We supply machine builders who fit a ready-made drive base under their own inspection and patrol equipment. We need a small tracked robot chassis that we can sell bare, with drives, battery and controls inside.

1. Volume: 200 a year.
2. Size: at most 350 mm long, 325 mm wide and 170 mm high when stowed. Mass: at most 7.5 kg with battery.
3. Payload: 40 kg on a flat top. Its centre may stand 40 mm ahead of or behind the middle.
4. Two people must be able to lift it by hand with the payload aboard.
5. Ground clearance: at least 50 mm under the middle 150 mm of its width, at any load.
6. On level concrete with full payload: at least 1.2 m/s, and turning on the spot.
7. Unladen: a 30 degree slope, a 40 mm step and a 150 mm gap. A run-up is allowed for step and gap.
8. Supply 24 V, drive power 106 W in total. It must run for 30 minutes at full drive power.
9. For the customer's equipment: 5 V and 12 V at 3 A each, at least ten servo signals, and a way out for the leads.
10. Control by 2.4 GHz radio over 100 m of open ground, or by cable. Our charger and control box both end in a GX16 four-pin plug.
11. A stop button, reachable from outside, that cuts both drives and isn't pressed by running into a wall.
12. Customers' brackets fix along each side with three M4 screws in a row, 47 mm apart.
13. Use in damp, dusty rooms and dry pipes up to 40 °C. No immersion or water jets.
14. Belts or tracks, battery and boards must be replaceable with hand tools.

## Design

**What the load does**

Loaded, the robot weighs 40 + 6.8 = 46.8 kg, or 459 N: 230 N a side and 115 N on each of four road wheels. Two people lifting put 230 N into each handle. Sideways scrubbing at a friction of 0.7 adds 80 N at each road wheel. With the payload 40 mm ahead, which is 44 mm from the middle of the wheels' 153 mm spacing, each front wheel takes 392 × 44 / 153 / 2 = 56 N more: 171 N, and 120 N sideways, the hull's lean not counted.

**Keeping the belly up at any payload**

1. *One rocker a side.* Four separate sprung arms would sink as payload is added. To lose no more than 6 mm under 392 N, each wheel would need 392 / 4 / 6 = 16 N/mm. The empty robot, at 17 N a wheel, would then deflect 1 mm and ride almost rigidly. Instead, each pair of road wheels shares a rocker on a fixed 8 mm pin. The pin sets the hull's height; the springs only set its pitch. Under a centred load the floor stays at 56 mm.

2. *Springs for an off-centre load.* Eight springs of 25.5 N/mm stand 39 mm from the pivots: 8 × 25.5 × 39² = 310 N m/rad, or 5.4 N m a degree. They are fitted 4.5 mm short, more than the 3.7 mm stroke, so none comes loose. The rocker's ends meet the hull plates at 5.5 degrees. With the lean of the load counted, I estimate that 40 kg may stand 55 mm from the pivots.

3. *Rocker plates in hard-rolled 301, 2.5 mm.* Each plate takes half of a front wheel's 171 N, and the side load at the ground, 31.2 mm below the axle, shifts 120 × 31.2 / 36.9 = 101 N more to one of them. At the screw hole 42 mm from the pivot that gives 187 N × 34.5 mm / 25.6 mm³ = 252 MPa. Sideways bending adds about 60 N × 34.5 mm / 2 / 4.2 mm³ = 246 MPa. Soft sheet would yield.

**A track without a mould**

4. *A bought timing belt.* A moulded track needs its own tool, which 200 robots a year hardly use. An endless HTD 8M belt with teeth on both sides drives inside and grips outside: 30 mm wide, 86 teeth. Flanges of 62 mm guide it and stay 1.1 mm below the outer ribs' tips.

5. *Raised ends.* Drive wheel and idler stand 81 mm up. The front run rises at about 50 degrees, so a 40 mm step meets this slope and not the nose.

6. *A sprung idler.* The belt must stay tight as the rocker moves. Two springs give 2 × 6.8 × 7.5 = 102 N. The belt leaves the idler level above and at 50 degrees below, so its tension is 102 / (1 + cos 50°) = 62 N, above the rated pull of 39 N. The peak pull is 79 N. In reverse this draws the idler back to a stop 1 mm behind it, which leaves 1.7 mm of slack; a tooth would jump at 7.6 mm.

**Speed against turning**

7. *Gearing.* Two 53 W gearmotors give 1.1 N m each at 460 rpm. A 22-tooth wheel moves 176 mm a turn: 1.35 m/s. Together they pull 2 × 1.1 / 0.028 = 79 N. Turning on the spot with 40 kg needs about 2.5 N m a wheel, an estimate to be tested. Gearing down by 2.3 would supply it, but even without load the speed would fall to 0.9 m/s. At 106 W I keep the speed, which leaves wide arcs at full load. But a turn lasts only seconds, and at 2.5 N m these motors would still run at 695 - 235 × 2.5 / 1.1 = 161 rpm. So motors, drivers and fuse must bear that torque for so long, where the limit is now 2.2 N m; to be tested.

8. *Motors back to back across the rear.* Each reaches 80 mm inward from its wall, and the hull is 187 mm wide inside. Bevel gears for lengthwise motors would add parts and take the boards' room. The belt pulls 20 mm from the gearhead's face, so a stub axle and a small bearing in the outer plate share the load.

**A hull that is also the track frame**

9. *Flat stainless walls, aluminium between.* Each 2.5 mm wall holds handle, motor, pivot and tensioner, so one cut sets their places. Bending floor and walls from one stainless sheet would make the floor alone about 1.1 kg, against 0.3 kg in 2 mm aluminium, and would spoil its use as a heat sink. Tapped aluminium blocks join the sheets. An outer plate on four standoffs carries the track's other side.

10. *Handles along the walls.* Each wall rises beside the deck into a bar 14 mm high, with the bracket holes in its middle and an opening on either side for a hand. With the payload 40 mm ahead, the weight hangs 392 × 40 / 459 = 34 mm off the middle, where a single short opening would end and the load may tip. With hands 95 mm from the middle, the front one lifts 230 × (95 + 34) / 190 = 156 N. Over its 133 mm opening that gives 156 × 88 × 45 / 133 / 82 = 57 MPa; quarter-hard 304 yields at 515 MPa. A sideways pull of 80 N puts 53 N on the end post: 53 × 43 / 10.4 = 219 MPa. The bar's 2.5 mm edge would press hard into a hand, so rounded acetal grips, 84 mm long and 14 mm wide, cover it. They stand outside the wall and let the deck pass.

11. *Deck, 2 mm 6061.* As a strip across 175 mm, an evenly spread 392 N gives 43 MPa and 2 mm of sag. Along its sides it rests on blocks and not on a whole edge, so the true values may be higher.

**Power, signals and the metal box**

12. *Battery.* A 5.2 Ah pack lasts 5.2 / 8.4 = 0.62 h at rated drive load with the payload outputs in use. It sits forward, against the motors' weight.

13. *Boards on the floor.* Two drivers, a power board and a control board stand on posts. Pads carry the heat of drivers and regulators into the floor.

14. *Aerial outside.* A closed metal hull would shut it in. A folding whip stands at the rear of the deck, and its socket's lead dips into the 27 mm gap between the motors.

15. *Button sunk in the front.* Its bezel lies 8 mm behind the panel's outer face and 4 mm behind the belts' noses. A blind grommet in the same panel lets the payload's leads out. All other leads stay inside, and only the aerial's own feed crosses a moving joint, at its hinge.

**Making 200 a year**

- Walls, plates, panels, floor, deck, strap: laser-cut, bent where needed, with fitted holes reamed. No press tools.
- Toothed wheels: turned, then grooves milled. Flanges, axles, pins, spacers, standoffs, hubs: turned.
- Hull blocks: sawn bar, drilled and tapped in a jig.
- Tensioner blocks, spring saddles, bridges, handle grips: milled. Road wheels: turned acetal.
- Button pod: printed in PA12. Springs: coiled, the rocker's shot-peened. Boards: etched, soldered and varnished.
- Bought: gearmotors, belts, bearings, bushes, battery, receiver, aerial, connectors, button, fasteners.

**Assembly and service**

1. Press posts, studs and nuts into the floor.
2. Fit blocks, motors and standoffs to the walls; join walls and floor.
3. Fit drive wheels, loose idlers and belts.
4. Slide in the rockers, springs tied short. Add outer plates and pins, then cut the ties.
5. Draw each tensioner short with a nut, fit it, and remove the nut.
6. Fit boards, battery and end panels. Plug in the leads, close the deck and screw on the grips.

Eight screws open the deck. For a belt, the deck comes off, both tensioners of that side are drawn short with nuts and the rocker springs are tied short; then outer tensioner, pivot pin, outer plate, rocker and idler come off.

**Check against the brief**

1. Volume: met; no piece we make needs a mould or press tool.
2. Size: met, 312 × 293 × 168 mm with the aerial folded; upright it reaches 229 mm. Mass: 6.8 kg by design; a piece-by-piece estimate gives 7.0 kg. To be weighed, with the brakes and new rocker stops, which must add no more than 0.4 kg.
3. Payload: to be tested, for the deck's sag. The aerial at the rear and screw heads 3 mm high interrupt the flat top. Equipment wider than 187 mm needs feet at least 52 mm high, to clear the handles. The buyer must still be asked whether his equipment can stand clear of aerial and screw heads; if not, the deck needs sunk screws and the aerial another place. Offset: about 51 mm from the hull's middle at worst, by estimate; to be tested.
4. Lifting: strong enough, with 57 MPa in the bar, and each person has a hand on either side of the weight. Under the grips, fingers have 151 - 118 = 33 mm above the opening's lower edge; to be tested, also with gloves. The customer's equipment must leave room for fingertips inside the bars.
5. Clearance: 56 mm under a centred load, but missed with 40 kg standing 40 mm ahead. The hull then leans by about 4 degrees, and its front edge drops 154 × sin 4° = 11 mm, to 45 mm. A taller load can lean it as far as the stops at 5.5 degrees, where the edge drops 154 × sin 5.5° = 15 mm, to 41 mm. A hull 10 mm higher would keep 51 mm, but its handles would reach 168 + 10 = 178 mm, above the 170 mm allowed. Stops at 1.5 degrees would keep 56 - 154 × sin 1.5° = 52 mm, but leave the rockers' ends only 2 mm of travel. The shape and play of such stops, and the blows they take, have to be worked out. Within the tracks' width the rockers hang to 18 mm.
6. Speed: 1.35 m/s at 24 V against a rolling resistance of 79 N, 17% of the weight. At the battery's nominal 22.2 V the same resistance leaves about 695 × 22.2 / 24 - 235 = 408 rpm, or 1.2 m/s, with no margin; to be tested. Turning on the spot: missed. I estimate 14 kg lasting and 34 kg briefly.
7. Slope: met by calculation; 33 N of 79 N, on ground with a friction of 0.7. With 40 kg it climbs only about 7 degrees, if rolling takes 5% of the weight. Step and gap: to be tested, with a run-up of 0.5 m/s or more.
8. Supply and power: met at 24 V, with 2 × 53 W. The battery starts at 25.2 V, and once it falls below 24 V, power and speed fall with it. Running time: 37 minutes, but full power is missed: at 22.2 V and 408 rpm the motors give 2 × 47 W. They must be wound to reach 460 rpm at the voltage left after 30 minutes; at 8.4 × 24 / 22.2 = 9.1 A the pack still lasts 34 minutes.
9. Payload supply: both outputs and the grommet are there. Ten servo signals leave the control board by a 12-pin socket, whose other two pins are earth; its plug takes the customer's leads, and the servos draw their power from the 5 V output. I estimate 106 °C at the hotter regulator on a 40 °C day; to be tested.
10. Cable and plug: one GX16-4 socket at the rear takes either plug, with the control box on pins 1 and 2 and the charger on 3 and 4. Whether the buyer's plugs are wired so must be asked before release. Radio range: to be tested, with the handles' steel on both sides of the aerial.
11. Stop button: met; a push lets it out, which opens the relay that feeds both drives, and it sits too deep for a flat wall to touch, with its bezel 8 mm behind the panel's face. There is no holding brake, so on a slope a stopped robot rolls away. Each motor must get a brake that springs shut when the power is cut; mass and room have to be worked out, in the 27 mm between the motors, less the leads, and up to 325 - 293 = 32 mm of extra width.
12. Brackets: met, three 4.5 mm holes in each handle, 47 mm apart. On the bar's outer face the grips leave 2 × 53 = 106 mm for a bracket; customers with longer ones must fix them inside.
13. Environment: to be tested. Bearings are sealed and boards varnished, but the hull has no gaskets; if dust or damp gets in, its covers must be given some. How warm battery, motors and drivers get in the closed hull at 40 °C has to be worked out too.
14. Service: met; the belt comes off as told above, the battery after four nuts and a plug, and each board after its plugs, leads and four screws.

The rocker springs are the thinnest margin: I estimate a safety of 1.0 to 1.3 over 100,000 strokes from stop to stop. That doesn't show that they last: their wire and stroke must be settled along with the new rocker stops, and then proved by a fatigue test.

**Open points**

The model that follows doesn't have these yet, and each holds up its release:
- for safety: brakes
- for the brief: rocker stops and springs, motors and drivers

design.py (build123d, millimetres) builds the pieces and their assembly, and ends with product, the parts list, where each made piece names the folder of its shop programs. Its other words: bodies: what moves as one, the first standing still; joins: how the copies of a body hold; joints: a tree, each at 0 in the pose drawn; stops: copies that meet at the end of a range; couples: gears, screws, belts and cables; rolls: how it runs on the floor; springs: their two ends; cables: drawn only; order: each copy with the way it comes from, and how far; show: about six seconds of the product at work; along: threaded on before the wire is fixed; carries: the load of its use; yearly: how many are made in a year; spec: the ratings, loads, sizes and flows of such a product; drives: what moves each axis; tools: tool points with their payload. Part 1 of 3:

FILE: design.py
"""Small tracked inspection chassis: x forward, y to the left, z up."""
import math

from build123d import *


# ---- Sheets, holes and fits
PLATE = 2.5  # stainless walls, outer plates and rockers
COVER = 2  # deck, floor, panels and strap
CLEAR = {2.5: 2.9, 3: 3.4, 4: 4.5}  # ISO 273, medium
PITCH = {2.5: 0.45, 3: 0.5, 4: 0.7, 5: 0.8, 6: 1}  # ISO 261, coarse
LEAD = 0.5  # lead-in of bores and shaft ends
SPIGOT_L, SPIGOT_PLAY = PLATE - 0.3, 0.03  # an end that stands in a plate's hole, short of the washer
SINK = 6.72  # head of ISO 10642 M3
EDGE_R, CORNER_R = 1, 2  # corners of covers, and of brackets
EDGE_BREAK = 0.4  # round the deck's upper face, where the hand meets it

# ---- Hull
HULL_END = 150  # half the length
WALL_IN = 93.5
WALL_OUT = WALL_IN + PLATE
HULL_TOP, HULL_BOTTOM = 116, 56
PANEL_IN = HULL_END - COVER
DECK_UNDER, FLOOR_TOP = HULL_TOP - COVER, HULL_BOTTOM + COVER
COVER_HALF = WALL_IN - 0.3
BLOCK_W = 12
SCREW_Y = WALL_IN - BLOCK_W / 2
DECK_CORNER_X, DECK_EDGE_X = 137, 78
FLOOR_SCREW_X = 50
PANEL_TOP_Z, PANEL_LOW_Z = 102.5, 65.5
LIP_SCREW_Y = 75
LIP_HALF, LIP_TOP = 81.2, 72  # the floor's upturned ends
EDGE_L, EDGE_H, EDGE_HOLE = 19, 10, 6  # edge block
FLOOR_END = PANEL_IN - EDGE_H - 0.3  # where the floor narrows to clear the blocks
CORNER_L, CORNER_H, CORNER_HOLE, CORNER_TAP = 16, 19, (12, 15), 8.4  # corner block
SOCKET_Z, SOCKET_HOLE, SOCKET_FLATS = 82, 16.2, 15.2  # GX16
LIP_NOTCH = (14, 68)  # half width and bottom: room in the rear lip for the socket's nut and its spanner
BUTTON_AT, BUTTON_HOLE, BEZEL_HOLE = (-67, 93), 19.2, 23  # y, z
POD, POD_WELL, POD_SCREW_PITCH = (27, 40, 10), 8, 33  # it sinks the button behind the front panel and the tracks' noses
GROMMET_AT, GROMMET = (62, 93), (25, 19, 31, 2, 0.8)  # the payload's leads leave here: hole, bore, flange, its thickness, skin
FRONT_NOTCH = (38, 30, 5)  # half widths below and above, height

# ---- Handles
GEAR_X = -4  # middle of the running gear
HANDLE_TOP, HANDLE_R = 168, 10
WINDOW_IN, WINDOW_OUT, WINDOW_BOTTOM, WINDOW_TOP, WINDOW_R = 7, 140, 118, 154, 3  # one for each hand, on either side of the middle post
HANDLE_HOLE, HANDLE_HOLE_PITCH, HANDLE_HOLE_Z = 4.5, 47, 161
GRIP_X, GRIP_L, GRIP_OUT, GRIP_H, GRIP_LIP, GRIP_R = 95, 84, 12, 13, 3, 5  # the lip covers the bar's lower edge
GRIP_SCREW_PITCH, GRIP_TAP = 50, 8

# ---- Belt and toothed wheels: HTD 8M, toothed on both sides (ISO 13050)
BELT_PITCH, BELT_TEETH, BELT_W = 8, 86, 30
BELT_LAND, RIB_H, RIB_W = 0.686, 3.4, 5  # pitch line to land; a rib's height and root
BELT_HALF = BELT_LAND + RIB_H
WHEEL_TEETH = 22
WHEEL_PITCH_R = WHEEL_TEETH * BELT_PITCH / (2 * math.pi)
WHEEL_R = WHEEL_PITCH_R - BELT_LAND
WHEEL_W = BELT_W + 1.2
GROOVE_R, GROOVE_DEPTH, TIP_R = 2.75, 3.6, 0.8
FLANGE_D, FLANGE_T = 62, 1.2
RECESS_D, RECESS_DEPTH, FLANGE_BORE, FLANGE_PRESS = 42, 4, 36, 0.08
HUB_HALF = WHEEL_W / 2 - RECESS_DEPTH
SET_SCREWS, SET_THREAD_R = (-7, -1), 13  # along the wheel's axis; where their thread begins

# ---- Running gear
TRACK_ROOM = 35  # between wall and outer plate
TRACK_Y = WALL_OUT + TRACK_ROOM / 2
OUTER_IN = WALL_OUT + TRACK_ROOM
DRIVE_X, AXLE_Z = -119, 81
ROAD_D, ROAD_SPAN, ROAD_BORE = 46, 76.5, 16
ROAD_Z = ROAD_D / 2 + 2 * BELT_HALF
PIVOT_Z = 40.5
OUTER_REAR, OUTER_FRONT, OUTER_TOP, OUTER_BOTTOM, OUTER_R, OUTER_LOW_R = -149, 143, 111, 47, 30, 33.5
LOBE_FOOT, LOBE_BOTTOM, LOBE_R = 23, 27.5, 7
CHEVRONS, CHEVRON_X, CHEVRON_PITCH, CHEVRON_W, CHEVRON_RUN, CHEVRON_HALF = 11, -61.5, 10.8, 4.4, 8.5, 9.8
SMALL_HOLE, SMALL_HOLES_X, SMALL_HOLE_Z = 3, (95, 127), 58
SKIRT_END, SKIRT_RUN = 86, 9  # the wall reaches as low as the outer plate over the road wheels
STANDOFF_D, STANDOFF_SPIGOT, STANDOFF_TAP = 10, 8, 12  # the spigots line the outer plate up with the wall
STANDOFFS = [(GEAR_X + way * 79.5, AXLE_Z + rise * 11) for way in (-1, 1) for rise in (1, -1)]
SHAFT = 8  # gearhead shaft, axles and pivot
SEAT_FIT, HOUSING_FIT = 0.005, 0.005  # k5 on a shaft under a bearing, K6 in a metal bore round it
IDLER_BEARING, ROAD_BEARING, STUB_BEARING = (8, 22, 7, 12.5), (8, 19, 6, 11.5), (5, 13, 4, 7.2)  # 608, 698, F695: bore, outside, width, inner ring
STUB_FLANGE = (15, 1)
IDLER_BORE, COLLAR_D = 19, 11
STUB_COLLAR, STUB_SHOULDER, STUB_CENTRE = 10, 6.6, 2
STUB_SLIP, STUB_FLOAT = 0.015, 0.3  # the F695 floats in the outer plate, and the gearhead alone locates the wheel
STUB_PRESS, ROAD_PRESS = 0.025, 0.08  # interference in aluminium and in acetal; both pieces are also shut in between shoulders
SPACER_BORE, SPACER_DISC, IDLER_PLAY = 8.1, (FLANGE_BORE - 1, 2), 0.2  # the disc shuts the tensioner's slot over its whole travel; end play on each side
AXLE_TAP, AXLE_FLATS, AXLE_PLAY = 10, 7, 0.15  # the flats of a road axle stand in the rocker plates, and hold it while it is screwed

# ---- Rocker, measured from the pivot along x and from the floor in z
BUSH = (8, 10, 7.5, 15, 1)  # flanged plain bush: bore, outside, length, flange, its thickness
HUB_PLAY = 0.15  # between a bush's flange and the plate on each side of it
ROCKER_HALF = TRACK_ROOM / 2 - 2 * HUB_PLAY - BUSH[4]  # from the track's middle to the plates' outer faces
JOG, JOG_X, JOG_ANGLE, JOG_R = 3.5, 47.5, 18, 4 * PLATE  # hard-rolled sheet bends at four thicknesses
FORK_HALF = ROCKER_HALF - PLATE + JOG
BOSS_R, ARM_BOTTOM, ARM_TOP, ARM_KNEE, ARM_ELBOW = 8.5, 18, 28, 62, 54
ARCH = (6, 15, 23.5)  # half widths above and below, top
HUMP = (29, 24, 12, 46, 54)  # foot, shoulder, crown; heights of shoulder and crown
HUB_D, HUB_BORE, HUB_SPIGOT = 16, BUSH[1] - 0.02, 13
HUB_END, HUB_SHOULDER = ROCKER_HALF + HUB_PLAY, ROCKER_HALF - PLATE
PIN_HEAD, PIN_HEAD_H, PIN_PLAY, PIN_END_PLAY, PIN_TAIL = 12, 3.5, 0.05, 0.4, 2.5
E_CLIP = (6, 12, 0.7, 5.26)  # DIN 6799: groove, outside, thickness, mouth
SHIM = (8, 14, 1)  # DIN 988
SPRING_X, NOTCH_HALF, NOTCH_TOP, NOTCH_BOTTOM = 39, 7.2, 54, 26.5
KNEE_X, KNEE_Z, KNEE_TAP = 42, (ARM_BOTTOM + NOTCH_BOTTOM) / 2, 9  # the bridges' screws stand on the flat before the joggle
SEAT_D, SEAT_T, PEG_D, PEG_L, PEG_LEAD = 14, 2, 8.8, 5, 0.8
SADDLE_RIB, BRIDGE_RIB = (TRACK_ROOM - 0.3, 4), (2 * HUB_SHOULDER, NOTCH_BOTTOM - ARM_BOTTOM)  # length and height, between the plates
SPRING_OUT = (ROCKER_HALF + TRACK_ROOM / 2) / 2  # from the track's middle: a pair stands under the outer plate
SPRING_BOTTOM, SPRING_TOP = NOTCH_BOTTOM + SEAT_T, NOTCH_TOP - SEAT_T
# Eight springs of 25.5 N/mm level the hull with 5.4 N m a degree: 40 kg may stand 55 mm off the pivots before the rockers meet their stops
ROCKER_SPRING = {"wire": 2.2, "outer": 13.5, "active_coils": 5.5, "free_length": 28, "fitted_length": SPRING_TOP - SPRING_BOTTOM}
ROCK = math.degrees(math.asin((OUTER_BOTTOM - BOSS_R - PIVOT_Z) / math.hypot(ROAD_SPAN, PIVOT_Z - ROAD_Z)) + math.atan2(PIVOT_Z - ROAD_Z, ROAD_SPAN))

# ---- Tensioner, measured from the idler's axle and from the face of its plate
SLIDE, SLOT_H = (-1, 7), 12  # driving backward pulls the idler to the rear stop, which leaves 1.7 mm of slack; a tooth jumps at 7.6
SLIDER_REAR, SLIDER_FRONT, SLIDER_H, SLIDER_T, SLIDER_NOSE, SLIDER_PLAY, TENON_DEPTH = -8, 12, 15, 13, 3, 0.15, 2.3
GUIDE_OUT, GUIDE_L = 8, 45  # a nut on the screw's tip draws the slider back for fitting
GUIDE_NUT = (6, 15)  # across flats, length: it clamps the guide screw to the anchor and centres the spring
AXLE_OUT = 4.5  # the axle ends short of the guide screw
TENON_L, TENON_W, TENON_R, AXLE_FLOOR = -2 * SLIDER_REAR, SLOT_H - 2 * SLIDER_PLAY, 1, AXLE_OUT + 0.3
ANCHOR_T, ANCHOR_FACE, ANCHOR_TOE, ANCHOR_HALF, ANCHOR_TIP, ANCHOR_TAPER, ANCHOR_THREAD = 1.5, -27.5, -12.3, 11.5, 6, 7, 2.5
ANCHOR_HOLES = [(x, y) for x in (-21, -15.4) for y in (-8, 8)]
# Two springs of 6.8 N/mm tension a belt to 62 N at any load, above its rated pull of 39 N
TENSION_SPRING = {"wire": 1.3, "outer": 10, "active_coils": 6.5, "free_length": 27, "fitted_length": SLIDER_REAR - ANCHOR_FACE}

# ---- Gearmotor, measured along its shaft from the gearhead's face
GEARHEAD_D, GEARHEAD_L, PILOT_D, PILOT_H, BOLT_CIRCLE, BOLT_DEPTH = 36, 28, 22, 2, 28, 7
SHAFT_L, FLAT_L, FLAT_R = 22, 16, 3
MODULE, SUN, RING = 0.6, 11, 46
RATIO = 1 + RING / SUN
CARRIER_Z, PLANET_Z, PLANET_W = -11, -15, 8
MOTOR_W, MOTOR_CORNER, CAP_L, STACK_L, ROTOR_D, ROTOR_SHAFT = 42, 5, 11, 30, 21, 5
STACK_Z = -GEARHEAD_L - CAP_L
MOTOR_END = STACK_Z - STACK_L - CAP_L
YOKE_D, UNIT_BEARING_D, UNIT_BEARING_W = 36, 16, 5

# ---- Battery and boards
BATTERY_X, BATTERY = 90, (70, 112, 38)  # 6S2P of 18650 cells
PAD_T, PAD_SQUEEZE, PACK_PLAY, STRAP_W, STRAP_FOOT, STUD_OUT, STUD_Y = 3, 1, 1, 44, 15, 9.5, 13
EAR_W, EAR_H = 30, 24  # the strap's ears, which hold the pack's ends
BATTERY_Z = FLOOR_TOP + PAD_T - PAD_SQUEEZE
STRAP_IN, EAR_IN, STRAP_H = BATTERY[0] / 2 + PACK_PLAY, BATTERY[1] / 2 + PACK_PLAY, BATTERY[2] + 2 * (PAD_T - PAD_SQUEEZE)
STUDS = [(way * (STRAP_IN + COVER + STUD_OUT), y) for way in (-1, 1) for y in (-STUD_Y, STUD_Y)]
CLINCH_HOLE, POST_L, STUD_HOLE = 4.2, 6, 4  # M3 clinch nuts and standoffs, M4 clinch studs
BOARD_T, BOARD_HOLE, BOARD_INSET, BOARD_R = 1.6, 3.2, 4, 2
BOARD_Z = HULL_BOTTOM + POST_L
BOARD_TOP = BOARD_Z + BOARD_T
DRIVER, POWER, CONTROL = (60, 70), (66, 100), (66, 52)
BOARDS = [("Driver board", DRIVER, (-67, -45)), ("Driver board", DRIVER, (-67, 45)), ("Power board", POWER, (-1, -28)), ("Control board", CONTROL, (-1, 52))]
# JST VH, JST XH and XT60: pins, pitch, pin, its hole, body beyond the end pins, depth, height, top of the plug
VH, XH = (3.96, 1.4, 1.7, 2.9, 9.5, 9.5, 16.5), (2.5, 0.7, 0.95, 2.45, 5.8, 7, 10)
PLUGS = {"Power": (2, *VH), "Phase": (3, *VH), "Signal": (5, *XH), "Hall": (6, *XH), "Servo": (12, *XH), "Button": (2, *XH[:2], 1, *XH[3:]), "Pack": (2, 7.2, 3.5, 4.5, 4.2, 8.1, 12, 20)}
PEGGED, VH_PEG = ("Power", "Phase"), (-3.4, -1.5, 1.4)  # the VH header's locating peg: x and y from pin 1, its hole
XT_KEY, XT_WALL, XT_FLOOR, XT_TAIL = 2.6, 0.8, 4, 4.2  # the XT60's two cut corners at the minus pin, its shroud and its solder tails
SOCKETS = {  # the middle of each row of pins, which runs along y
    "Driver board": {"J1": ("Power", 20.5, -19), "J2": ("Phase", -20.5, -3), "J3": ("Hall", -3, 24), "J4": ("Signal", 22, 17)},
    "Power board": {"J1": ("Pack", 25, -11), "J2": ("Button", 25, -24.5), "J3": ("Power", -25, -34), "J4": ("Power", -25, -20), "J5": ("Power", 25, -35), "J6": ("Power", -25, 34)},
    "Control board": {"J1": ("Power", 25, -10), "J2": ("Signal", -27, -9), "J3": ("Signal", -18, 9), "J4": ("Signal", 27, 9), "J5": ("Signal", -18, -9), "J6": ("Servo", 13, 0)},
}
BRIDGES_AT, HEAT_PAD = (-4, -9), (18, 44, BOARD_Z - FLOOR_TOP + 0.6)  # under each driver's half bridges
OUTLETS, OUTLET_X, OUTLET_PITCH, OUTLET_MOUTH = {5: 12, 12: 33}, 26.5, 5.08, (4.6, 4)  # volts and y of the power board's screw terminals; a wire's entry
REGULATOR_X, REGULATOR_Y = -11, 3  # each outlet's regulator, y from its terminal; one heat pad under both cools them into the floor
PAYLOAD_AT, PAYLOAD_BLOCK = (122, 68), (20, 22, 9)  # on the floor behind the grommet
RECEIVER_AT, RECEIVER = (52, 68), (34, 16, 9)
CLIPS_X, CLIP = (-86, -62), (10, 16, 13, 9)  # length, width, height, eye

AERIAL_AT = (DRIVE_X, 0)
WHIP_L, WHIP_D, WHIP_TIP_D, WHIP_TAPER, WHIP_RINGS = 108, 10, 8, (40, 65), (96, 98)  # heights from its lower end
WHIP_GRIP, WHIP_FOOT, WHIP_FOLD = 7, 20, 90  # folded, it lies lower than the handles
KNUCKLE_Z, KNUCKLE_W, KNUCKLE_R, KNUCKLE_PIN, KNUCKLE_PLAY = WHIP_FOOT + WHIP_D / 2, 4, 3.5, 2, 0.1
SMA_THREAD, SMA_PITCH, SMA_L, SMA_ENGAGED, SMA_FLAT = 6.35, 25.4 / 36, 11, 4.5, 5.8  # RP-SMA, 1/4-36 UNS
SMA_HOLE, SMA_HOLE_FLAT = 6.5, 6  # the D-hole of an SMA bulkhead socket
SMA_HEX, SMA_NUT_H, SMA_WASHER = 8, 1.7, (SMA_HOLE, 10, 0.5)
SMA_FLANGE_H, SMA_TAIL_D, SMA_TAIL_END = 2, 3, 10  # under the deck
UFL_AT, UFL_SOCKET, UFL_PLUG, UFL_TAIL = (13, 1), (2, 1.3), (3, 2.5), (4, 1.5)  # U.FL: place on the receiver; diameters and heights; the crimp's length and side
COAX_D, COAX_BEND = 1.13, 6  # its bends, in diameters
WALL_CLIP_AT, DECK_CLIP_X, COAX_TURN_X = (45, 80), -85, -62  # x and z on the left wall; under the deck; where the lead leaves the wall

OUTLET_POLES = [BOARDS[2][2][1] + y + pole * OUTLET_PITCH for y in OUTLETS.values() for pole in (0, 1)]
PAYLOAD_POLES = [(pole - 1.5) * OUTLET_PITCH for pole in range(4)]

SIDES = (-1, 1)  # right, left
UP = (Align.CENTER, Align.CENTER, Align.MIN)
DOWN = (Align.CENTER, Align.CENTER, Align.MAX)


# ---- The belt's path
def belt_path(idler_x):
    """For each wheel, clockwise from the drive wheel: centre, pitch radius, heading and length of the run that leaves it, and the wrap on the next."""
    road_r = ROAD_D / 2 + BELT_HALF
    wheels = [(DRIVE_X, AXLE_Z, WHEEL_PITCH_R), (idler_x, AXLE_Z, WHEEL_PITCH_R), (GEAR_X + ROAD_SPAN, ROAD_Z, road_r), (GEAR_X - ROAD_SPAN, ROAD_Z, road_r)]
    runs = []
    for (x, z, r), (x2, z2, r2) in zip(wheels, wheels[1:] + wheels[:1]):
        apart = math.hypot(x2 - x, z2 - z)
        runs.append((math.atan2(z2 - z, x2 - x) - math.asin((r - r2) / apart), math.sqrt(apart**2 - (r - r2) ** 2)))
    return [(wheels[k], *runs[k], wheels[(k + 1) % 4], (runs[k][0] - runs[(k + 1) % 4][0]) % math.tau) for k in range(4)]


def idler_place():
    """Where the idler stands when the belt is taut."""
    near, far = 0, HULL_END
    while far - near > 1e-6:
        x = (near + far) / 2
        length = sum(run + wrap * wheel[2] for _, _, run, wheel, wrap in belt_path(x))
        near, far = (x, far) if length < BELT_PITCH * BELT_TEETH else (near, x)
    return x


IDLER_X = idler_place()
IDLER_TURN = math.degrees(-(IDLER_X - DRIVE_X) % BELT_PITCH / WHEEL_PITCH_R)


def on_belt(along, out=0):
    """x, z and heading, so far along the pitch line from the top of the drive wheel and so far outside it."""
    along %= BELT_PITCH * BELT_TEETH
    for (x, z, r), heading, run, wheel, wrap in belt_path(IDLER_X):
        if along <= run:
            break
        along -= run
        (x, z, r), turn = wheel, along / wheel[2]
        if turn <= wrap + 1e-6:
            heading, along = heading - turn, 0
            break
        along -= wrap * r
    return x + along * math.cos(heading) - (r + out) * math.sin(heading), z + along * math.sin(heading) + (r + out) * math.cos(heading), heading


# ---- Outlines
def outline(corners):
    """A face through (x, y) or (x, y, radius) corners."""
    with BuildSketch() as sketch:
        with BuildLine():
            Polyline(*[corner[:2] for corner in corners], close=True)
        make_face()
        for x, y, radius in [corner for corner in corners if len(corner) == 3]:
            fillet(sketch.vertices().sort_by_distance((x, y, 0))[0], radius)
    return sketch.sketch


def both_ways(half, middle=0):
    """Corners right of a middle line, and their mirror images after them."""
    return [(middle + x, *rest) for x, *rest in half] + [(middle - x, *rest) for x, *rest in half[::-1]]


def turned(profile):
    """A solid of revolution about z through (radius, z) corners."""
    with BuildPart() as solid:
        with BuildSketch(Plane.XZ):
            with BuildLine():
                Polyline(*profile, close=True)
            make_face()
        revolve(axis=Axis.Z)
    return solid.part


def both_ends(half):
    """A turned profile above z = 0, from the inside to the outside, and its mirror image."""
    return half + [(r, -z) for r, z in half[::-1]]


def folded(line, thickness, width, inside=None):
    """A strip bent along (x, z) points of its middle; the inside radii are one thickness unless given."""
    inside = inside or thickness
    with BuildPart() as strip:
        with BuildSketch(Plane.XZ) as section:
            with BuildLine():
                faces = [[], []]
                headings = [math.atan2(b[1] - a[1], b[0] - a[0]) for a, b in zip(line, line[1:])]
                for (x, z), before, after in zip(line, headings[:1] + headings, headings + headings[-1:]):
                    for face, hand in zip(faces, (1, -1)):
                        reach, mean = hand * thickness / 2 / math.cos((after - before) / 2), (before + after) / 2
                        radius = 0 if before == after else inside if hand * (after - before) > 0 else inside + thickness
                        face.append((x - reach * math.sin(mean), z + reach * math.cos(mean), radius))
                Polyline(*[corner[:2] for corner in faces[0] + faces[1][::-1]], close=True)
            make_face()
            for x, z, radius in faces[0] + faces[1]:
                if radius:
                    fillet(section.vertices().sort_by_distance((x, z, 0))[0], radius)
        extrude(amount=width / 2, both=True)
    return strip.part


def flatted(d, flats):
    """A circle with two flats, which face along x."""
    with BuildSketch() as sketch:
        Circle(d / 2)
        Rectangle(flats, d, mode=Mode.INTERSECT)
    return sketch.sketch


def d_shape(d, flat):
    """A circle with one flat, which faces +x, so far from the opposite side."""
    with BuildSketch() as sketch:
        Circle(d / 2)
        with Locations((flat - d, 0)):
            Rectangle(d, 2 * d, mode=Mode.INTERSECT)
    return sketch.sketch


def board_holes(size):
    return [(i * (size[0] / 2 - BOARD_INSET), j * (size[1] / 2 - BOARD_INSET)) for i in (-1, 1) for j in (-1, 1)]


def pin_row(kind):
    pins, pitch = PLUGS[kind][:2]
    return [(k - (pins - 1) / 2) * pitch for k in range(pins)]


# ---- Holes that more than one piece shares
GEARHEAD_BOLTS = [(i * BOLT_CIRCLE / 8**0.5, j * BOLT_CIRCLE / 8**0.5) for i in (-1, 1) for j in (-1, 1)]
EDGE_BLOCKS = [(way * x, z) for x, z in ((DECK_EDGE_X, DECK_UNDER - EDGE_H / 2), (FLOOR_SCREW_X, FLOOR_TOP + EDGE_H / 2)) for way in (-1, 1)]
WALL_SCREWS = [
    *[(x + way * EDGE_HOLE, z) for x, z in EDGE_BLOCKS for way in (-1, 1)],
    *[(way * (PANEL_IN - CORNER_HOLE[0]), DECK_UNDER - CORNER_HOLE[1]) for way in (-1, 1)],
    *[(way * (PANEL_IN - EDGE_H / 2), PANEL_LOW_Z + EDGE_HOLE) for way in (-1, 1)],
]
ANCHOR_SCREWS = [(IDLER_X + x, AXLE_Z + y) for x, y in ANCHOR_HOLES]
DECK_SCREWS = [(x, side * SCREW_Y) for side in SIDES for x in (-DECK_CORNER_X, -DECK_EDGE_X, DECK_EDGE_X, DECK_CORNER_X)]
FLOOR_SCREWS = [(way * FLOOR_SCREW_X, side * SCREW_Y) for side in SIDES for way in (-1, 1)]
PANEL_SCREWS = [(side * SCREW_Y, z) for side in SIDES for z in (PANEL_TOP_Z, PANEL_LOW_Z)]
LIP_SCREWS = [(side * LIP_SCREW_Y, PANEL_LOW_Z) for side in SIDES]
POD_SCREWS = [(0, rise * POD_SCREW_PITCH / 2) for rise in (-1, 1)]
KNEES = [(end * KNEE_X, KNEE_Z) for end in (-1, 1)]
POSTS = [(x + i, y + j) for _, size, (x, y) in BOARDS for i, j in board_holes(size)]
GRIP_SCREWS = [end * GRIP_X + way * GRIP_SCREW_PITCH / 2 for end in (-1, 1) for way in (-1, 1)]


def slot_outline(ahead):
    """The tensioner's slot: room for the slider's travel, and for so much of it ahead of the axle."""
    rear, front = IDLER_X + SLIDER_REAR + SLIDE[0], IDLER_X + ahead + SLIDE[1]
    return outline([(x, AXLE_Z + rise * SLOT_H / 2, 0.5) for x, rise in ((rear, -1), (front, -1), (front, 1), (rear, 1))])


def lobe_corners(*beyond):
    """The lower edge of wall and outer plate: the pivot's lobe between the notches for the saddles."""
    inner, outer = SPRING_X - NOTCH_HALF, SPRING_X + NOTCH_HALF
    return both_ways([*beyond, (outer, OUTER_BOTTOM, 1), (outer, NOTCH_TOP), (inner, NOTCH_TOP), (inner, OUTER_BOTTOM + 3, 5), (LOBE_FOOT, LOBE_BOTTOM, LOBE_R)], GEAR_X)[::-1]


# ---- Hull: flat pieces lie in x and y, with their thickness along z
def make_right_wall():
    with BuildPart() as wall:
        with BuildSketch():
            lobe = lobe_corners((SKIRT_END + SKIRT_RUN, HULL_BOTTOM, 3), (SKIRT_END, OUTER_BOTTOM, 3))
            add(outline([(-HULL_END, HULL_BOTTOM, 1), *lobe, (HULL_END, HULL_BOTTOM, 1), (HULL_END, HANDLE_TOP, HANDLE_R), (-HULL_END, HANDLE_TOP, HANDLE_R)]))
            with Locations(*[(way * (WINDOW_IN + WINDOW_OUT) / 2, (WINDOW_BOTTOM + WINDOW_TOP) / 2) for way in (-1, 1)]):
                RectangleRounded(WINDOW_OUT - WINDOW_IN, WINDOW_TOP - WINDOW_BOTTOM, WINDOW_R, mode=Mode.SUBTRACT)
            add(slot_outline(TENON_L / 2), mode=Mode.SUBTRACT)  # its ends stop the slider
        extrude(amount=PLATE)
        with Locations((0, HANDLE_HOLE_Z)), GridLocations(HANDLE_HOLE_PITCH, 0, 3, 1):
            Hole(HANDLE_HOLE / 2)
        with Locations(*[Location((x, HANDLE_HOLE_Z, 0), (180, 0, 0)) for x in GRIP_SCREWS]):
            CounterSinkHole(CLEAR[3] / 2, SINK / 2, counter_sink_angle=90)  # sunk from inside, so that the deck can pass
        with Locations((DRIVE_X, AXLE_Z)):
            Hole(PILOT_D / 2)
            with Locations(*GEARHEAD_BOLTS):
                Hole(CLEAR[3] / 2)
        with Locations((GEAR_X, PIVOT_Z)):
            Hole(SHAFT / 2)
        with Locations(*STANDOFFS):
            Hole(STANDOFF_SPIGOT / 2)
        with Locations(*ANCHOR_SCREWS):
            Hole(ANCHOR_THREAD / 2)  # M2.5
        with Locations(*[(x, z, PLATE) for x, z in WALL_SCREWS]):
            CounterSinkHole(CLEAR[3] / 2, SINK / 2, counter_sink_angle=90)
    return wall.part


def make_left_wall():
    with BuildPart() as wall:
        add(mirror(make_right_wall(), Plane.YZ, mode=Mode.PRIVATE))
    return wall.part


def make_handle_grip():
    """The handle's bar stands on its lip at y = 0; x points outward from the wall's outer face."""
    inner = 0.3 - PLATE
    with BuildPart() as grip:
        with BuildSketch():
            add(outline([(inner, -GRIP_LIP, 2), (GRIP_OUT, -GRIP_LIP, GRIP_R), (GRIP_OUT, GRIP_H, GRIP_R), (0, GRIP_H), (0, 0), (inner, 0)]))
        extrude(amount=GRIP_L / 2, both=True)
        with Locations(*[Location((0, HANDLE_HOLE_Z - WINDOW_TOP, way * GRIP_SCREW_PITCH / 2), (0, 90, 0)) for way in (-1, 1)]):
            Cylinder(3 / 2, GRIP_TAP, align=UP, mode=Mode.SUBTRACT)  # M3
    return grip.part


def make_deck():
    with BuildPart() as deck:
        with BuildSketch():
            RectangleRounded(2 * HULL_END, 2 * COVER_HALF, EDGE_R)
        extrude(amount=COVER)
        chamfer(deck.edges().group_by(Axis.Z)[-1], EDGE_BREAK)
        with Locations(*DECK_SCREWS):
            Hole(CLEAR[4] / 2)
        extrude(Pos(AERIAL_AT) * d_shape(SMA_HOLE, SMA_HOLE_FLAT), amount=COVER, mode=Mode.SUBTRACT)
    return deck.part


def end_panel(notch):
    with BuildPart() as panel:
        with BuildSketch():
            add(outline(both_ways([*notch, (COVER_HALF, HULL_BOTTOM, EDGE_R), (COVER_HALF, DECK_UNDER, EDGE_R)])))
        extrude(amount=COVER)
        with Locations(*PANEL_SCREWS):
            Hole(CLEAR[4] / 2)
        with Locations(*LIP_SCREWS):
            Hole(CLEAR[3] / 2)
    return panel.part


def make_rear_panel():
    with BuildPart() as panel:
        add(end_panel([]))
        extrude(Pos(0, SOCKET_Z) * flatted(SOCKET_HOLE, SOCKET_FLATS), amount=COVER, mode=Mode.SUBTRACT)
    return panel.part


def make_front_panel():
    below, above, height = FRONT_NOTCH
    with BuildPart() as panel:
        add(end_panel([(above, HULL_BOTTOM + height, 2), (below, HULL_BOTTOM, 2)]))
        with Locations(BUTTON_AT):
            Hole(BEZEL_HOLE / 2)
            with Locations(*POD_SCREWS):
                Hole(CLEAR[3] / 2)
        with Locations(GROMMET_AT):
            Hole(GROMMET[0] / 2)
    return panel.part


def make_button_pod():
    """Its rim lies on the front panel at z = 0."""
    width, height, depth = POD
    with BuildPart() as pod:
        with BuildSketch():
            RectangleRounded(width, height, width / 3)
        extrude(amount=-depth)
        CounterBoreHole(BUTTON_HOLE / 2, BEZEL_HOLE / 2, POD_WELL)
        with Locations(*POD_SCREWS):
            Hole(CLEAR[3] / 2)
    return pod.part


FLOOR_LINE = both_ways([(PANEL_IN - COVER / 2, LIP_TOP - HULL_BOTTOM), (PANEL_IN - COVER / 2, COVER / 2)])[::-1]


def make_floor():
    with BuildPart() as floor:
        add(folded(FLOOR_LINE, COVER, 2 * LIP_HALF))
        with BuildSketch():
            RectangleRounded(2 * FLOOR_END, 2 * COVER_HALF, EDGE_R)
        extrude(amount=COVER)
        with BuildSketch(Plane.YZ.offset(-PANEL_IN)):
            with Locations((0, LIP_TOP - HULL_BOTTOM)):
                RectangleRounded(2 * LIP_NOTCH[0], 2 * (LIP_TOP - LIP_NOTCH[1]), CORNER_R)
        extrude(amount=COVER, mode=Mode.SUBTRACT)
        with Locations(*FLOOR_SCREWS):
            Hole(CLEAR[4] / 2)
        with Locations(*POSTS):
            Hole(CLINCH_HOLE / 2)
        with Locations((BATTERY_X, 0)), Locations(*STUDS):
            Hole(STUD_HOLE / 2)
        with Locations(Plane.YZ), Locations(*[(y, z - HULL_BOTTOM) for y, z in LIP_SCREWS]):
            Hole(CLINCH_HOLE / 2)
    return floor.part


def make_edge_block():
    with BuildPart() as block:
        Box(EDGE_L, BLOCK_W, EDGE_H)
        Hole(4 / 2)  # M4
        with Locations(Plane.XZ), GridLocations(2 * EDGE_HOLE, 0, 2, 1):
            Hole(3 / 2)  # M3
    return block.part


def make_corner_block():
    """The edge between the faces for deck and panel runs along y through the origin."""
    drilled = CORNER_TAP + 2 * PITCH[4]
    tapped = turned([(0, 0), (2, 0), (2, -CORNER_TAP), (2 - PITCH[4] / 2, -CORNER_TAP), (2 - PITCH[4] / 2, -drilled), (0, -drilled - 1)])  # M4
    with BuildPart() as block:
        Box(CORNER_L, BLOCK_W, CORNER_H, align=(Align.MIN, Align.CENTER, Align.MAX))
        with Locations((PANEL_IN - DECK_CORNER_X, 0, 0), Location((0, 0, PANEL_TOP_Z - DECK_UNDER), (0, -90, 0))):
            add(tapped, mode=Mode.SUBTRACT)
        with Locations(Plane.XZ), Locations((CORNER_HOLE[0], -CORNER_HOLE[1])):
            Hole(3 / 2)  # M3
    return block.part


# ---- Track frame
def make_outer_plate():
    chevron = [(0, CHEVRON_HALF), (CHEVRON_RUN, 0), (0, -CHEVRON_HALF), (CHEVRON_W, -CHEVRON_HALF), (CHEVRON_W + CHEVRON_RUN, 0), (CHEVRON_W, CHEVRON_HALF)]
    with BuildPart() as plate:
        with BuildSketch():
            add(outline([(OUTER_REAR, OUTER_BOTTOM, OUTER_LOW_R), *lobe_corners(), (OUTER_FRONT, OUTER_BOTTOM, OUTER_LOW_R), (OUTER_FRONT, OUTER_TOP, OUTER_R), (OUTER_REAR, OUTER_TOP, OUTER_R)]))
            add(slot_outline(SLIDER_FRONT), mode=Mode.SUBTRACT)
            with Locations(*[(CHEVRON_X + k * CHEVRON_PITCH, AXLE_Z) for k in range(CHEVRONS)]):
                Polygon(*chevron, align=None, mode=Mode.SUBTRACT)
        extrude(amount=PLATE)
        with Locations((DRIVE_X, AXLE_Z)):
            Hole((STUB_BEARING[1] + STUB_SLIP) / 2)  # sliding seat of the F695
        with Locations((GEAR_X, PIVOT_Z)):
            Hole(SHAFT / 2)
        with Locations(*STANDOFFS):
            Hole(STANDOFF_SPIGOT / 2)
        with Locations(*ANCHOR_SCREWS):
            Hole(ANCHOR_THREAD / 2)  # M2.5
        with Locations(*[(GEAR_X + way * x, SMALL_HOLE_Z) for x in SMALL_HOLES_X for way in (-1, 1)]):
            Hole(SMALL_HOLE / 2)
    return plate.part


def tapped_end(size, depth, end):
    """Profile corners of a blind tapped hole in the end face at z = end, from the drill's point to the mouth."""
    core, drilled = (size - PITCH[size]) / 2, end - depth - 2 * PITCH[size]
    return [(0, drilled - 0.6 * core), (core, drilled), (core, end - depth), (size / 2, end - depth), (size / 2, end)]


def make_standoff():
    r, spigot, shoulder, end = STANDOFF_D / 2, (STANDOFF_SPIGOT - SPIGOT_PLAY) / 2, TRACK_ROOM / 2, TRACK_ROOM / 2 + SPIGOT_L
    return turned(both_ends([*tapped_end(6, STANDOFF_TAP, end), (spigot - 0.3, end), (spigot, end - 0.3), (spigot, shoulder), (r, shoulder)]))


# ---- Toothed wheels
def wheel_outline():
    """22 grooves of HTD 8M, one of them along y, with rounded tips between groove and land."""
    grooves, tips, apart = WHEEL_R - GROOVE_DEPTH + GROOVE_R, WHEEL_R - TIP_R, GROOVE_R + TIP_R
    turn, step = math.degrees(math.acos((grooves**2 + tips**2 - apart**2) / (2 * grooves * tips))), 360 / WHEEL_TEETH

    def at(r, angle):
        return Vector(0, r).rotate(Axis.Z, angle)

    with BuildSketch() as section:
        with BuildLine():
            for angle in (k * step for k in range(WHEEL_TEETH)):
                flanks = [(at(grooves, angle) * TIP_R + at(tips, angle + way * turn) * GROOVE_R) / apart for way in (-1, 1)]
                RadiusArc(at(WHEEL_R, angle - turn), flanks[0], -TIP_R)
                ThreePointArc(flanks[0], at(WHEEL_R - GROOVE_DEPTH, angle), flanks[1])
                RadiusArc(flanks[1], at(WHEEL_R, angle + turn), -TIP_R)
                RadiusArc(at(WHEEL_R, angle + turn), at(WHEEL_R, angle + step - turn), -WHEEL_R)
        make_face()
    return section.sketch


def wheel_hollow(bore):
    """The recesses for both flanges, joined by the bore's corners above z = 0."""
    r, end = RECESS_D / 2, WHEEL_W / 2
    return turned(both_ends([(0, end), (r + LEAD, end), (r, end - LEAD), (r, HUB_HALF), *bore]))


def make_drive_wheel():
    with BuildPart() as wheel:
        extrude(wheel_outline(), amount=WHEEL_W / 2, both=True)
        add(wheel_hollow([(SHAFT / 2 + LEAD, HUB_HALF), (SHAFT / 2, HUB_HALF - LEAD)]), mode=Mode.SUBTRACT)
        with Locations(*[Location((0, 0, z), (-90, 0, 0)) for z in SET_SCREWS]):
            Cylinder(4 / 2, SET_THREAD_R, align=UP, mode=Mode.SUBTRACT)  # M4
            with Locations((0, 0, SET_THREAD_R)):
                Cylinder(CLEAR[4] / 2, WHEEL_R, align=UP, mode=Mode.SUBTRACT)
    return wheel.part


def make_idler():
    seat, shoulder = (IDLER_BEARING[1] - HOUSING_FIT) / 2, HUB_HALF - IDLER_BEARING[2]  # seats of two 608
    with BuildPart() as wheel:
        extrude(wheel_outline(), amount=WHEEL_W / 2, both=True)
        add(wheel_hollow([(seat + LEAD, HUB_HALF), (seat, HUB_HALF - LEAD), (seat, shoulder), (IDLER_BORE / 2, shoulder)]), mode=Mode.SUBTRACT)
    return wheel.part


def make_flange():
    """The face that lies on the teeth is z = 0; the spigot points down."""
    bore, spigot, rim, depth = FLANGE_BORE / 2, (RECESS_D + FLANGE_PRESS) / 2, FLANGE_D / 2, RECESS_DEPTH - 0.3
    return turned([(bore, FLANGE_T), (bore, -depth), (spigot - LEAD, -depth), (spigot, LEAD - depth), (spigot, 0), (rim - 0.3, 0), (rim, 0.3), (rim, FLANGE_T)])


STUB_GRIP = TRACK_Y + HUB_HALF - WALL_IN - SHAFT_L  # the wheel goes on until the gearhead's shaft meets the stub
STUB_SEAT = OUTER_IN - STUB_FLOAT - STUB_FLANGE[1] - TRACK_Y - HUB_HALF  # from the hub's face to the bearing
STUB_END = STUB_SEAT + STUB_BEARING[2]


def make_stub_axle():
    grip, journal, step = (SHAFT + STUB_PRESS) / 2, (STUB_BEARING[0] + SEAT_FIT) / 2, STUB_SEAT - 1
    return turned([(0, -STUB_GRIP), (grip - LEAD, -STUB_GRIP), (grip, LEAD - STUB_GRIP), (grip, 0), (STUB_COLLAR / 2, 0), (STUB_COLLAR / 2, step), (STUB_SHOULDER / 2, step), (STUB_SHOULDER / 2, STUB_SEAT),
                   (journal, STUB_SEAT), (journal, STUB_END - 0.3), (journal - 0.3, STUB_END), (STUB_CENTRE / 2, STUB_END), (0, STUB_END - STUB_CENTRE / 2)])


def make_idler_axle():
    end, slip, seat, collar = TRACK_ROOM / 2 + PLATE + AXLE_OUT, (SHAFT - 0.05) / 2, (SHAFT + SEAT_FIT) / 2, HUB_HALF - IDLER_BEARING[2]
    return turned(both_ends([(0, end), (slip - LEAD, end), (slip, end - LEAD), (slip, HUB_HALF + 1), (seat, HUB_HALF + 0.5), (seat, collar), (COLLAR_D / 2, collar)]))


def make_idler_spacer():
    """Its nose stands on the bearing's inner ring at z = 0; its disc runs in the flange's bore and covers the slot."""
    bore, nose, disc, end = SPACER_BORE / 2, COLLAR_D / 2, SPACER_DISC[0] / 2, TRACK_ROOM / 2 - HUB_HALF - IDLER_PLAY
    return turned([(bore, 0), (nose, 0), (nose, end - SPACER_DISC[1]), (disc, end - SPACER_DISC[1]), (disc, end), (bore, end)])


# ---- Tensioner
def make_slider():
    length, middle = SLIDER_FRONT - SLIDER_REAR, (SLIDER_FRONT + SLIDER_REAR) / 2
    with BuildPart() as slider:
        with Locations((middle, 0, SLIDER_PLAY)):
            Box(length, SLIDER_H, SLIDER_T - SLIDER_PLAY, align=UP)
        chamfer(slider.edges().filter_by(Axis.Y).group_by(Axis.Z)[-1].sort_by(Axis.X)[-1], SLIDER_NOSE)
        with BuildSketch(Plane.XY.offset(SLIDER_PLAY)):
            RectangleRounded(TENON_L, TENON_W, TENON_R)
        extrude(amount=-TENON_DEPTH - SLIDER_PLAY)
        r = SHAFT / 2
        add(turned([(0, AXLE_FLOOR), (r, AXLE_FLOOR), (r, LEAD - TENON_DEPTH), (r + LEAD, -TENON_DEPTH), (0, -TENON_DEPTH)]), mode=Mode.SUBTRACT)
        with Locations(Location((0, 0, GUIDE_OUT), (0, 90, 0))):
            Hole(CLEAR[4] / 2)
    return slider.part


ANCHOR_LINE = [(ANCHOR_FACE - ANCHOR_T / 2, SLIDER_T), (ANCHOR_FACE - ANCHOR_T / 2, ANCHOR_T / 2), (ANCHOR_TOE, ANCHOR_T / 2)]


def make_anchor():
    with BuildPart() as anchor:
        add(folded(ANCHOR_LINE, ANCHOR_T, 2 * ANCHOR_HALF))
        with BuildSketch(Plane.YZ):
            add(outline(both_ways([(ANCHOR_HALF, 0), (ANCHOR_HALF, ANCHOR_TAPER), (ANCHOR_TIP, SLIDER_T, CORNER_R)])))
            with Locations((0, GUIDE_OUT)):
                Circle(CLEAR[4] / 2, mode=Mode.SUBTRACT)
        extrude(amount=2 * ANCHOR_FACE, mode=Mode.INTERSECT)
        fillet(anchor.edges().filter_by(Axis.Z).group_by(Axis.X)[-1], CORNER_R)
        with Locations(*ANCHOR_HOLES):
            Hole(CLEAR[ANCHOR_THREAD] / 2)
    return anchor.part


def coil(spring):
    with BuildPart() as tube:
        Cylinder(spring["outer"] / 2, spring["fitted_length"], align=UP)
        Hole(spring["outer"] / 2 - spring["wire"])
    return tube.part


def make_tension_spring():
    return coil(TENSION_SPRING)


# ---- Rocker
JOG_RUN = JOG / math.tan(math.radians(JOG_ANGLE))
ROCKER_LINE = both_ways([(ROAD_SPAN + 2 * BOSS_R, PLATE / 2 + JOG), (JOG_X + JOG_RUN, PLATE / 2 + JOG), (JOG_X, PLATE / 2)])[::-1]


def rocker_outline(stretch=0):
    """Seen along the pivot, with the holes for hub and axles; in the flat each arm is longer by what its joggle takes up."""
    span, knee, elbow = ROAD_SPAN + stretch, ARM_KNEE + stretch, ARM_ELBOW + stretch * (ARM_ELBOW - JOG_X) / JOG_RUN

    def touch(x, z, hand):
        turn = math.atan2(z - ROAD_Z, x - span) + hand * math.acos(BOSS_R / math.hypot(x - span, z - ROAD_Z))
        return span + BOSS_R * math.cos(turn), ROAD_Z + BOSS_R * math.sin(turn)

    inner, outer = SPRING_X - NOTCH_HALF, SPRING_X + NOTCH_HALF
    foot, shoulder, crown, shoulder_z, crown_z = HUMP
    with BuildSketch() as face:
        add(outline(both_ways([(ARCH[0], ARCH[2], 3), (ARCH[1], ARM_BOTTOM, 3), (knee, ARM_BOTTOM, 5), touch(knee, ARM_BOTTOM, 1), touch(elbow, ARM_TOP, -1), (elbow, ARM_TOP, 3),
                               (outer, ARM_TOP), (outer, NOTCH_BOTTOM), (inner, NOTCH_BOTTOM), (inner, ARM_TOP), (foot, ARM_TOP, 2), (shoulder, shoulder_z, 4), (crown, crown_z, 4)])))
        with Locations((-span, ROAD_Z), (span, ROAD_Z)):
            Circle(BOSS_R)
            add(flatted(SHAFT + AXLE_PLAY, AXLE_FLATS + AXLE_PLAY), mode=Mode.SUBTRACT)
        with Locations((0, PIVOT_Z)):
            Circle(HUB_SPIGOT / 2, mode=Mode.SUBTRACT)
    return face.sketch


def make_rocker_plate():
    """Both ends are joggled toward +z, away from the wheels."""
    with BuildPart() as plate:
        add(folded(ROCKER_LINE, PLATE, 2 * HULL_BOTTOM, JOG_R))
        extrude(rocker_outline(), amount=2 * (PLATE + JOG), both=True, mode=Mode.INTERSECT)
        with Locations(*KNEES):
            Hole(CLEAR[4] / 2)
    return plate.part


def make_rocker_hub():
    """Clamped between the rocker plates, and reamed for both bushes."""
    bore, spigot = HUB_BORE / 2, (HUB_SPIGOT - SPIGOT_PLAY) / 2
    return turned(both_ends([(bore, HUB_END - 0.3), (bore + 0.3, HUB_END), (spigot - LEAD, HUB_END), (spigot, HUB_END - LEAD), (spigot, HUB_SHOULDER), (HUB_D / 2, HUB_SHOULDER)]))


PIN_L = 2 * (SHIM[2] + PLATE) + TRACK_ROOM + PIN_END_PLAY  # from the head to the groove
GROOVE_W = E_CLIP[2] + 0.05


def make_pivot_pin():
    head, r, root, back = PIN_HEAD / 2, (SHAFT - PIN_PLAY) / 2, E_CLIP[0] / 2, -PIN_L - GROOVE_W
    return turned([(0, PIN_HEAD_H), (head - LEAD, PIN_HEAD_H), (head, PIN_HEAD_H - LEAD), (head, 0), (r, 0), (r, -PIN_L), (root, -PIN_L), (root, back), (r, back),
                   (r, back - PIN_TAIL + LEAD), (r - LEAD, back - PIN_TAIL), (0, back - PIN_TAIL)])

def spring_seats(rib):
    """A bar across the track with a peg for each spring of a pair. They stand on z = 0; the bar lies on both plates, and its rib between them."""
    with BuildPart() as bar:
        with BuildSketch():
            SlotCenterToCenter(2 * SPRING_OUT, SEAT_D)
        extrude(amount=-SEAT_T - rib[1])
        with Locations((0, 0, -SEAT_T)), GridLocations(rib[0] + SEAT_D, 0, 2, 1):
            Box(SEAT_D, 2 * SEAT_D, rib[1], align=DOWN, mode=Mode.SUBTRACT)
        with GridLocations(2 * SPRING_OUT, 0, 2, 1):
            Cylinder(PEG_D / 2, PEG_L, align=UP)
        chamfer(bar.edges().group_by(Axis.Z)[-1], PEG_LEAD)
    return bar.part


def make_spring_saddle():
    """The upper seats, in the notches of wall and outer plate."""
    return spring_seats(SADDLE_RIB)


KNEE_HOLE = (KNEE_X - SPRING_X, KNEE_Z - SPRING_BOTTOM)  # y and z in the bridge


def make_rocker_bridge():
    """The lower seats, screwed between the rocker plates; y points away from the pivot."""
    with BuildPart() as bridge:
        add(spring_seats(BRIDGE_RIB))
        with Locations(*[Location((0, *KNEE_HOLE), (0, turn, 0)) for turn in (-90, 90)]):
            add(turned([*tapped_end(4, KNEE_TAP, HUB_SHOULDER), (0, HUB_SHOULDER)]), mode=Mode.SUBTRACT)  # M4
    return bridge.part


def make_rocker_spring():
    return coil(ROCKER_SPRING)


def make_road_wheel():
    seat, end, r = (ROAD_BEARING[1] - ROAD_PRESS) / 2, BELT_W / 2, ROAD_D / 2  # seats of two 698
    return turned(both_ends([(ROAD_BORE / 2, end - ROAD_BEARING[2]), (seat, end - ROAD_BEARING[2]), (seat, end - LEAD), (seat + LEAD, end), (r - 1, end), (r, end - 1)]))


AXLE_END, FLATS_L = FORK_HALF + SPIGOT_L, PLATE


def road_axle_blank():
    seat, collar = (SHAFT + SEAT_FIT) / 2, BELT_W / 2 - ROAD_BEARING[2]
    return turned(both_ends([*tapped_end(5, AXLE_TAP, AXLE_END), (seat - 0.3, AXLE_END), (seat, AXLE_END - 0.3), (seat, collar), (COLLAR_D / 2, collar)]))


def make_road_axle():
    with BuildPart() as axle:
        add(road_axle_blank())
        with Locations(*[(i * (AXLE_FLATS + SHAFT) / 2, 0, j * (AXLE_END - FLATS_L / 2)) for i in (-1, 1) for j in (-1, 1)]):
            Box(SHAFT, SHAFT, FLATS_L, mode=Mode.SUBTRACT)
    return axle.part


def make_road_spacer():
    """The axle's screw clamps rocker plate, spacer and inner ring against the collar."""
    return make_ring(SPACER_BORE, COLLAR_D, FORK_HALF - BELT_W / 2)


# ---- Belts
def make_belt():
    def ribbed(hand):
        with BuildLine() as line:
            for k in range(BELT_TEETH):
                s = k * BELT_PITCH
                root, next_root = on_belt(s + RIB_W / 2, hand * BELT_LAND)[:2], on_belt(s + BELT_PITCH - RIB_W / 2, hand * BELT_LAND)[:2]
                ThreePointArc(on_belt(s - RIB_W / 2, hand * BELT_LAND)[:2], on_belt(s, hand * BELT_HALF)[:2], root)
                Line(root, next_root)
        return line.wire()

    section = Face(ribbed(1), [ribbed(-1)])
    with BuildPart() as loop:
        extrude(section, amount=BELT_W / 2, both=True)
    return loop.part


# ---- Gearmotor: the gearhead's face is z = 0, the shaft points to +z
def motor_outline():
    with BuildSketch() as square:
        Rectangle(MOTOR_W, MOTOR_W)
        chamfer(square.vertices(), MOTOR_CORNER)
    return square.sketch


def make_gearhead_case():
    with BuildPart() as case:
        Cylinder(GEARHEAD_D / 2, GEARHEAD_L, align=DOWN)
        Cylinder((PILOT_D - 0.05) / 2, PILOT_H, align=UP)
        with BuildSketch(Plane.XY.offset(-GEARHEAD_L)):
            add(motor_outline())
        extrude(amount=4)
        Hole(UNIT_BEARING_D / 2)
        with Locations((0, 0, CARRIER_Z + 0.5)):
            Cylinder(MODULE * RING / 2, GEARHEAD_L, align=DOWN, mode=Mode.SUBTRACT)  # the ring gear
        with Locations(*GEARHEAD_BOLTS):
            Cylinder(3 / 2, BOLT_DEPTH, align=DOWN, mode=Mode.SUBTRACT)  # M3
    return case.part


def make_gearhead_output():
    """Shaft, carrier and three planets, at their pitch circles."""
    with BuildPart() as output:
        add(turned([(0, PLANET_Z), (MODULE * RING / 2 - 1, PLANET_Z), (MODULE * RING / 2 - 1, CARRIER_Z), (SHAFT / 2 - 0.01, CARRIER_Z), (SHAFT / 2 - 0.01, SHAFT_L - LEAD), (SHAFT / 2 - LEAD, SHAFT_L), (0, SHAFT_L)]))
        with Locations((0, 0, PLANET_Z)), PolarLocations(MODULE * (RING + SUN) / 4, 3):
            Cylinder(MODULE * (RING - SUN) / 4 - 0.1, PLANET_W, align=DOWN)
        with Locations((0, FLAT_R, SHAFT_L)):
            Box(SHAFT, SHAFT, FLAT_L, align=(Align.CENTER, Align.MIN, Align.MAX), mode=Mode.SUBTRACT)
    return output.part


def make_gearhead_race():
    return make_ring(SHAFT + 0.02, UNIT_BEARING_D, UNIT_BEARING_W)


def make_motor_race():
    return make_ring(ROTOR_SHAFT + 0.04, UNIT_BEARING_D, UNIT_BEARING_W)


def make_motor_cap():
    """Its rim lies on the stator at z = 0."""
    with BuildPart() as cap:
        extrude(motor_outline(), amount=CAP_L)
        Cylinder(YOKE_D / 2, CAP_L - UNIT_BEARING_W, align=UP, mode=Mode.SUBTRACT)
        Hole(UNIT_BEARING_D / 2)
    return cap.part


def slots_outline():
    """The six slots between the stator's teeth."""
    with BuildSketch() as slots:
        Circle(YOKE_D / 2 - 0.5)
        Circle(ROTOR_D / 2 + 1.5, mode=Mode.SUBTRACT)
        with PolarLocations(0, 3):
            Rectangle(YOKE_D, 5, mode=Mode.SUBTRACT)
    return slots.sketch


def make_motor_stator():
    with BuildPart() as stator:
        extrude(motor_outline(), amount=-STACK_L)
        Hole(ROTOR_D / 2 + 0.4)
        extrude(slots_outline(), amount=STACK_L, dir=(0, 0, -1), mode=Mode.SUBTRACT)
    return stator.part


def make_motor_winding():
    with BuildPart() as winding:
        extrude(slots_outline(), amount=STACK_L, dir=(0, 0, -1))
        with Locations((0, 0, 0), (0, 0, -STACK_L - 3)):
            add(make_ring(ROTOR_D + 3, YOKE_D - 1, 3))
    return winding.part


def make_hall_ring():
    with BuildPart() as ring:
        add(make_ring(ROTOR_SHAFT + 3, YOKE_D, 1))
        with Locations((0, 0, 1)), PolarLocations(ROTOR_D / 2 - 2.5, 3):
            Box(3, 4, 1.5, align=UP)
    return ring.part


def make_motor_rotor():
    """Shaft, magnet and sun pinion."""
    shaft, sun, tip = ROTOR_SHAFT / 2, MODULE * SUN / 2, PLANET_Z - 0.5
    return turned([(0, tip), (sun, tip), (sun, tip - PLANET_W), (shaft, tip - PLANET_W), (shaft, STACK_Z), (ROTOR_D / 2, STACK_Z), (ROTOR_D / 2, STACK_Z - STACK_L), (shaft, STACK_Z - STACK_L), (shaft, MOTOR_END), (0, MOTOR_END)])


# ---- Battery and boards
def make_battery():
    with BuildPart() as pack:
        Box(*BATTERY, align=UP)
        fillet(pack.edges().filter_by(Axis.X), 9)
    return pack.part


def make_battery_pad():
    with BuildPart() as pad:
        with BuildSketch():
            RectangleRounded(BATTERY[0] - 6, STRAP_W, 2)
        extrude(amount=PAD_T)
    return pad.part


STRAP_LINE = both_ways([(STRAP_IN + COVER + STRAP_FOOT, COVER / 2), (STRAP_IN + COVER / 2, COVER / 2), (STRAP_IN + COVER / 2, STRAP_H + COVER / 2)])[::-1]
EAR_LINE = both_ways([(EAR_IN + COVER / 2, STRAP_H + COVER - EAR_H), (EAR_IN + COVER / 2, STRAP_H + COVER / 2)])[::-1]


def make_battery_strap():
    with BuildPart() as strap:
        add(folded(STRAP_LINE, COVER, STRAP_W))
        ends = strap.edges().filter_by(Axis.Z).group_by(Axis.X)
        fillet(ends[0] + ends[-1], CORNER_R)
        add(folded(EAR_LINE, COVER, EAR_W), rotation=(0, 0, 90))
        fillet([edge for edge in strap.edges().filter_by(Axis.Y) if abs(edge.center().Z - EAR_LINE[0][1]) < 0.01], CORNER_R)
        with Locations(*STUDS):
            Hole(CLEAR[4] / 2)
    return strap.part


def bare_board(name, size):
    with BuildPart() as board:
        with BuildSketch():
            RectangleRounded(*size, BOARD_R)
            with Locations(*board_holes(size)):
                Circle(BOARD_HOLE / 2, mode=Mode.SUBTRACT)
            for kind, x, y in SOCKETS[name].values():
                with Locations(*[(x, y + pin) for pin in pin_row(kind)]):
                    Circle(PLUGS[kind][3] / 2, mode=Mode.SUBTRACT)
                if kind in PEGGED:
                    with Locations((x + VH_PEG[0], y + pin_row(kind)[0] + VH_PEG[1])):
                        Circle(VH_PEG[2] / 2, mode=Mode.SUBTRACT)
        extrude(amount=BOARD_T)
    return board.part


def make_driver_board():
    return bare_board("Driver board", DRIVER)


def make_power_board():
    return bare_board("Power board", POWER)


def make_control_board():
    return bare_board("Control board", CONTROL)


def make_socket(kind):
    """A shrouded header, which keys and holds its plug."""
    _, _, pin, _, beyond, depth, height, _ = PLUGS[kind]
    length = 2 * (pin_row(kind)[-1] + beyond)
    with BuildPart() as socket:
        Box(depth, length, height, align=UP)
        with Locations((0, 0, 2)):
            Box(depth - 1.6, length - 1.6, height, align=UP, mode=Mode.SUBTRACT)
        with Locations((depth / 2, 0, height - 3)):
            Box(2, 3.2, 2.2, mode=Mode.SUBTRACT)
        with Locations(*[(0, y, 0) for y in pin_row(kind)]):
            Hole(pin / 2)
        if kind in PEGGED:
            with Locations((VH_PEG[0], pin_row(kind)[0] + VH_PEG[1])):
                Cylinder(VH_PEG[2] / 2 - 0.1, BOARD_T, align=DOWN)
    return socket.part


def make_pin(kind):
    pin, height = PLUGS[kind][2], PLUGS[kind][6]
    with BuildPart() as post:
        with Locations((0, 0, height)):
            Cylinder(pin / 2, height + BOARD_T + 1.5, align=DOWN)
    return post.part


def make_plug(kind):
    _, _, pin, _, beyond, depth, height, top = PLUGS[kind]
    face = depth / 2 - 0.85
    with BuildPart() as plug:
        with Locations((0, 0, 2)):
            Box(2 * face, 2 * (pin_row(kind)[-1] + beyond) - 1.7, top - 2, align=UP)
        with BuildSketch(Plane.XZ):
            Polygon((face, height - 4), (face + 0.45, height - 2), (face, height - 2), align=None)
        extrude(amount=1.5, both=True)
        with Locations(*[(0, y, height + 0.5) for y in pin_row(kind)]):
            Cylinder(pin / 2, height, align=DOWN, mode=Mode.SUBTRACT)
    return plug.part


def xt_outline(inset=0):
    _, pitch, _, _, beyond, depth, _, _ = PLUGS["Pack"]
    with BuildSketch() as section:
        Rectangle(depth, pitch + 2 * beyond)
        chamfer(section.vertices().group_by(Axis.Y)[0], XT_KEY)
        if inset:
            offset(amount=-inset)
    return section.sketch


def make_pack_socket():
    with BuildPart() as socket:
        extrude(xt_outline(), amount=PLUGS["Pack"][6])
        extrude(Pos(0, 0, XT_FLOOR) * xt_outline(XT_WALL), amount=PLUGS["Pack"][6], mode=Mode.SUBTRACT)
        with Locations(*[(0, y, 0) for y in pin_row("Pack")]):
            Hole(XT_TAIL / 2)
    return socket.part
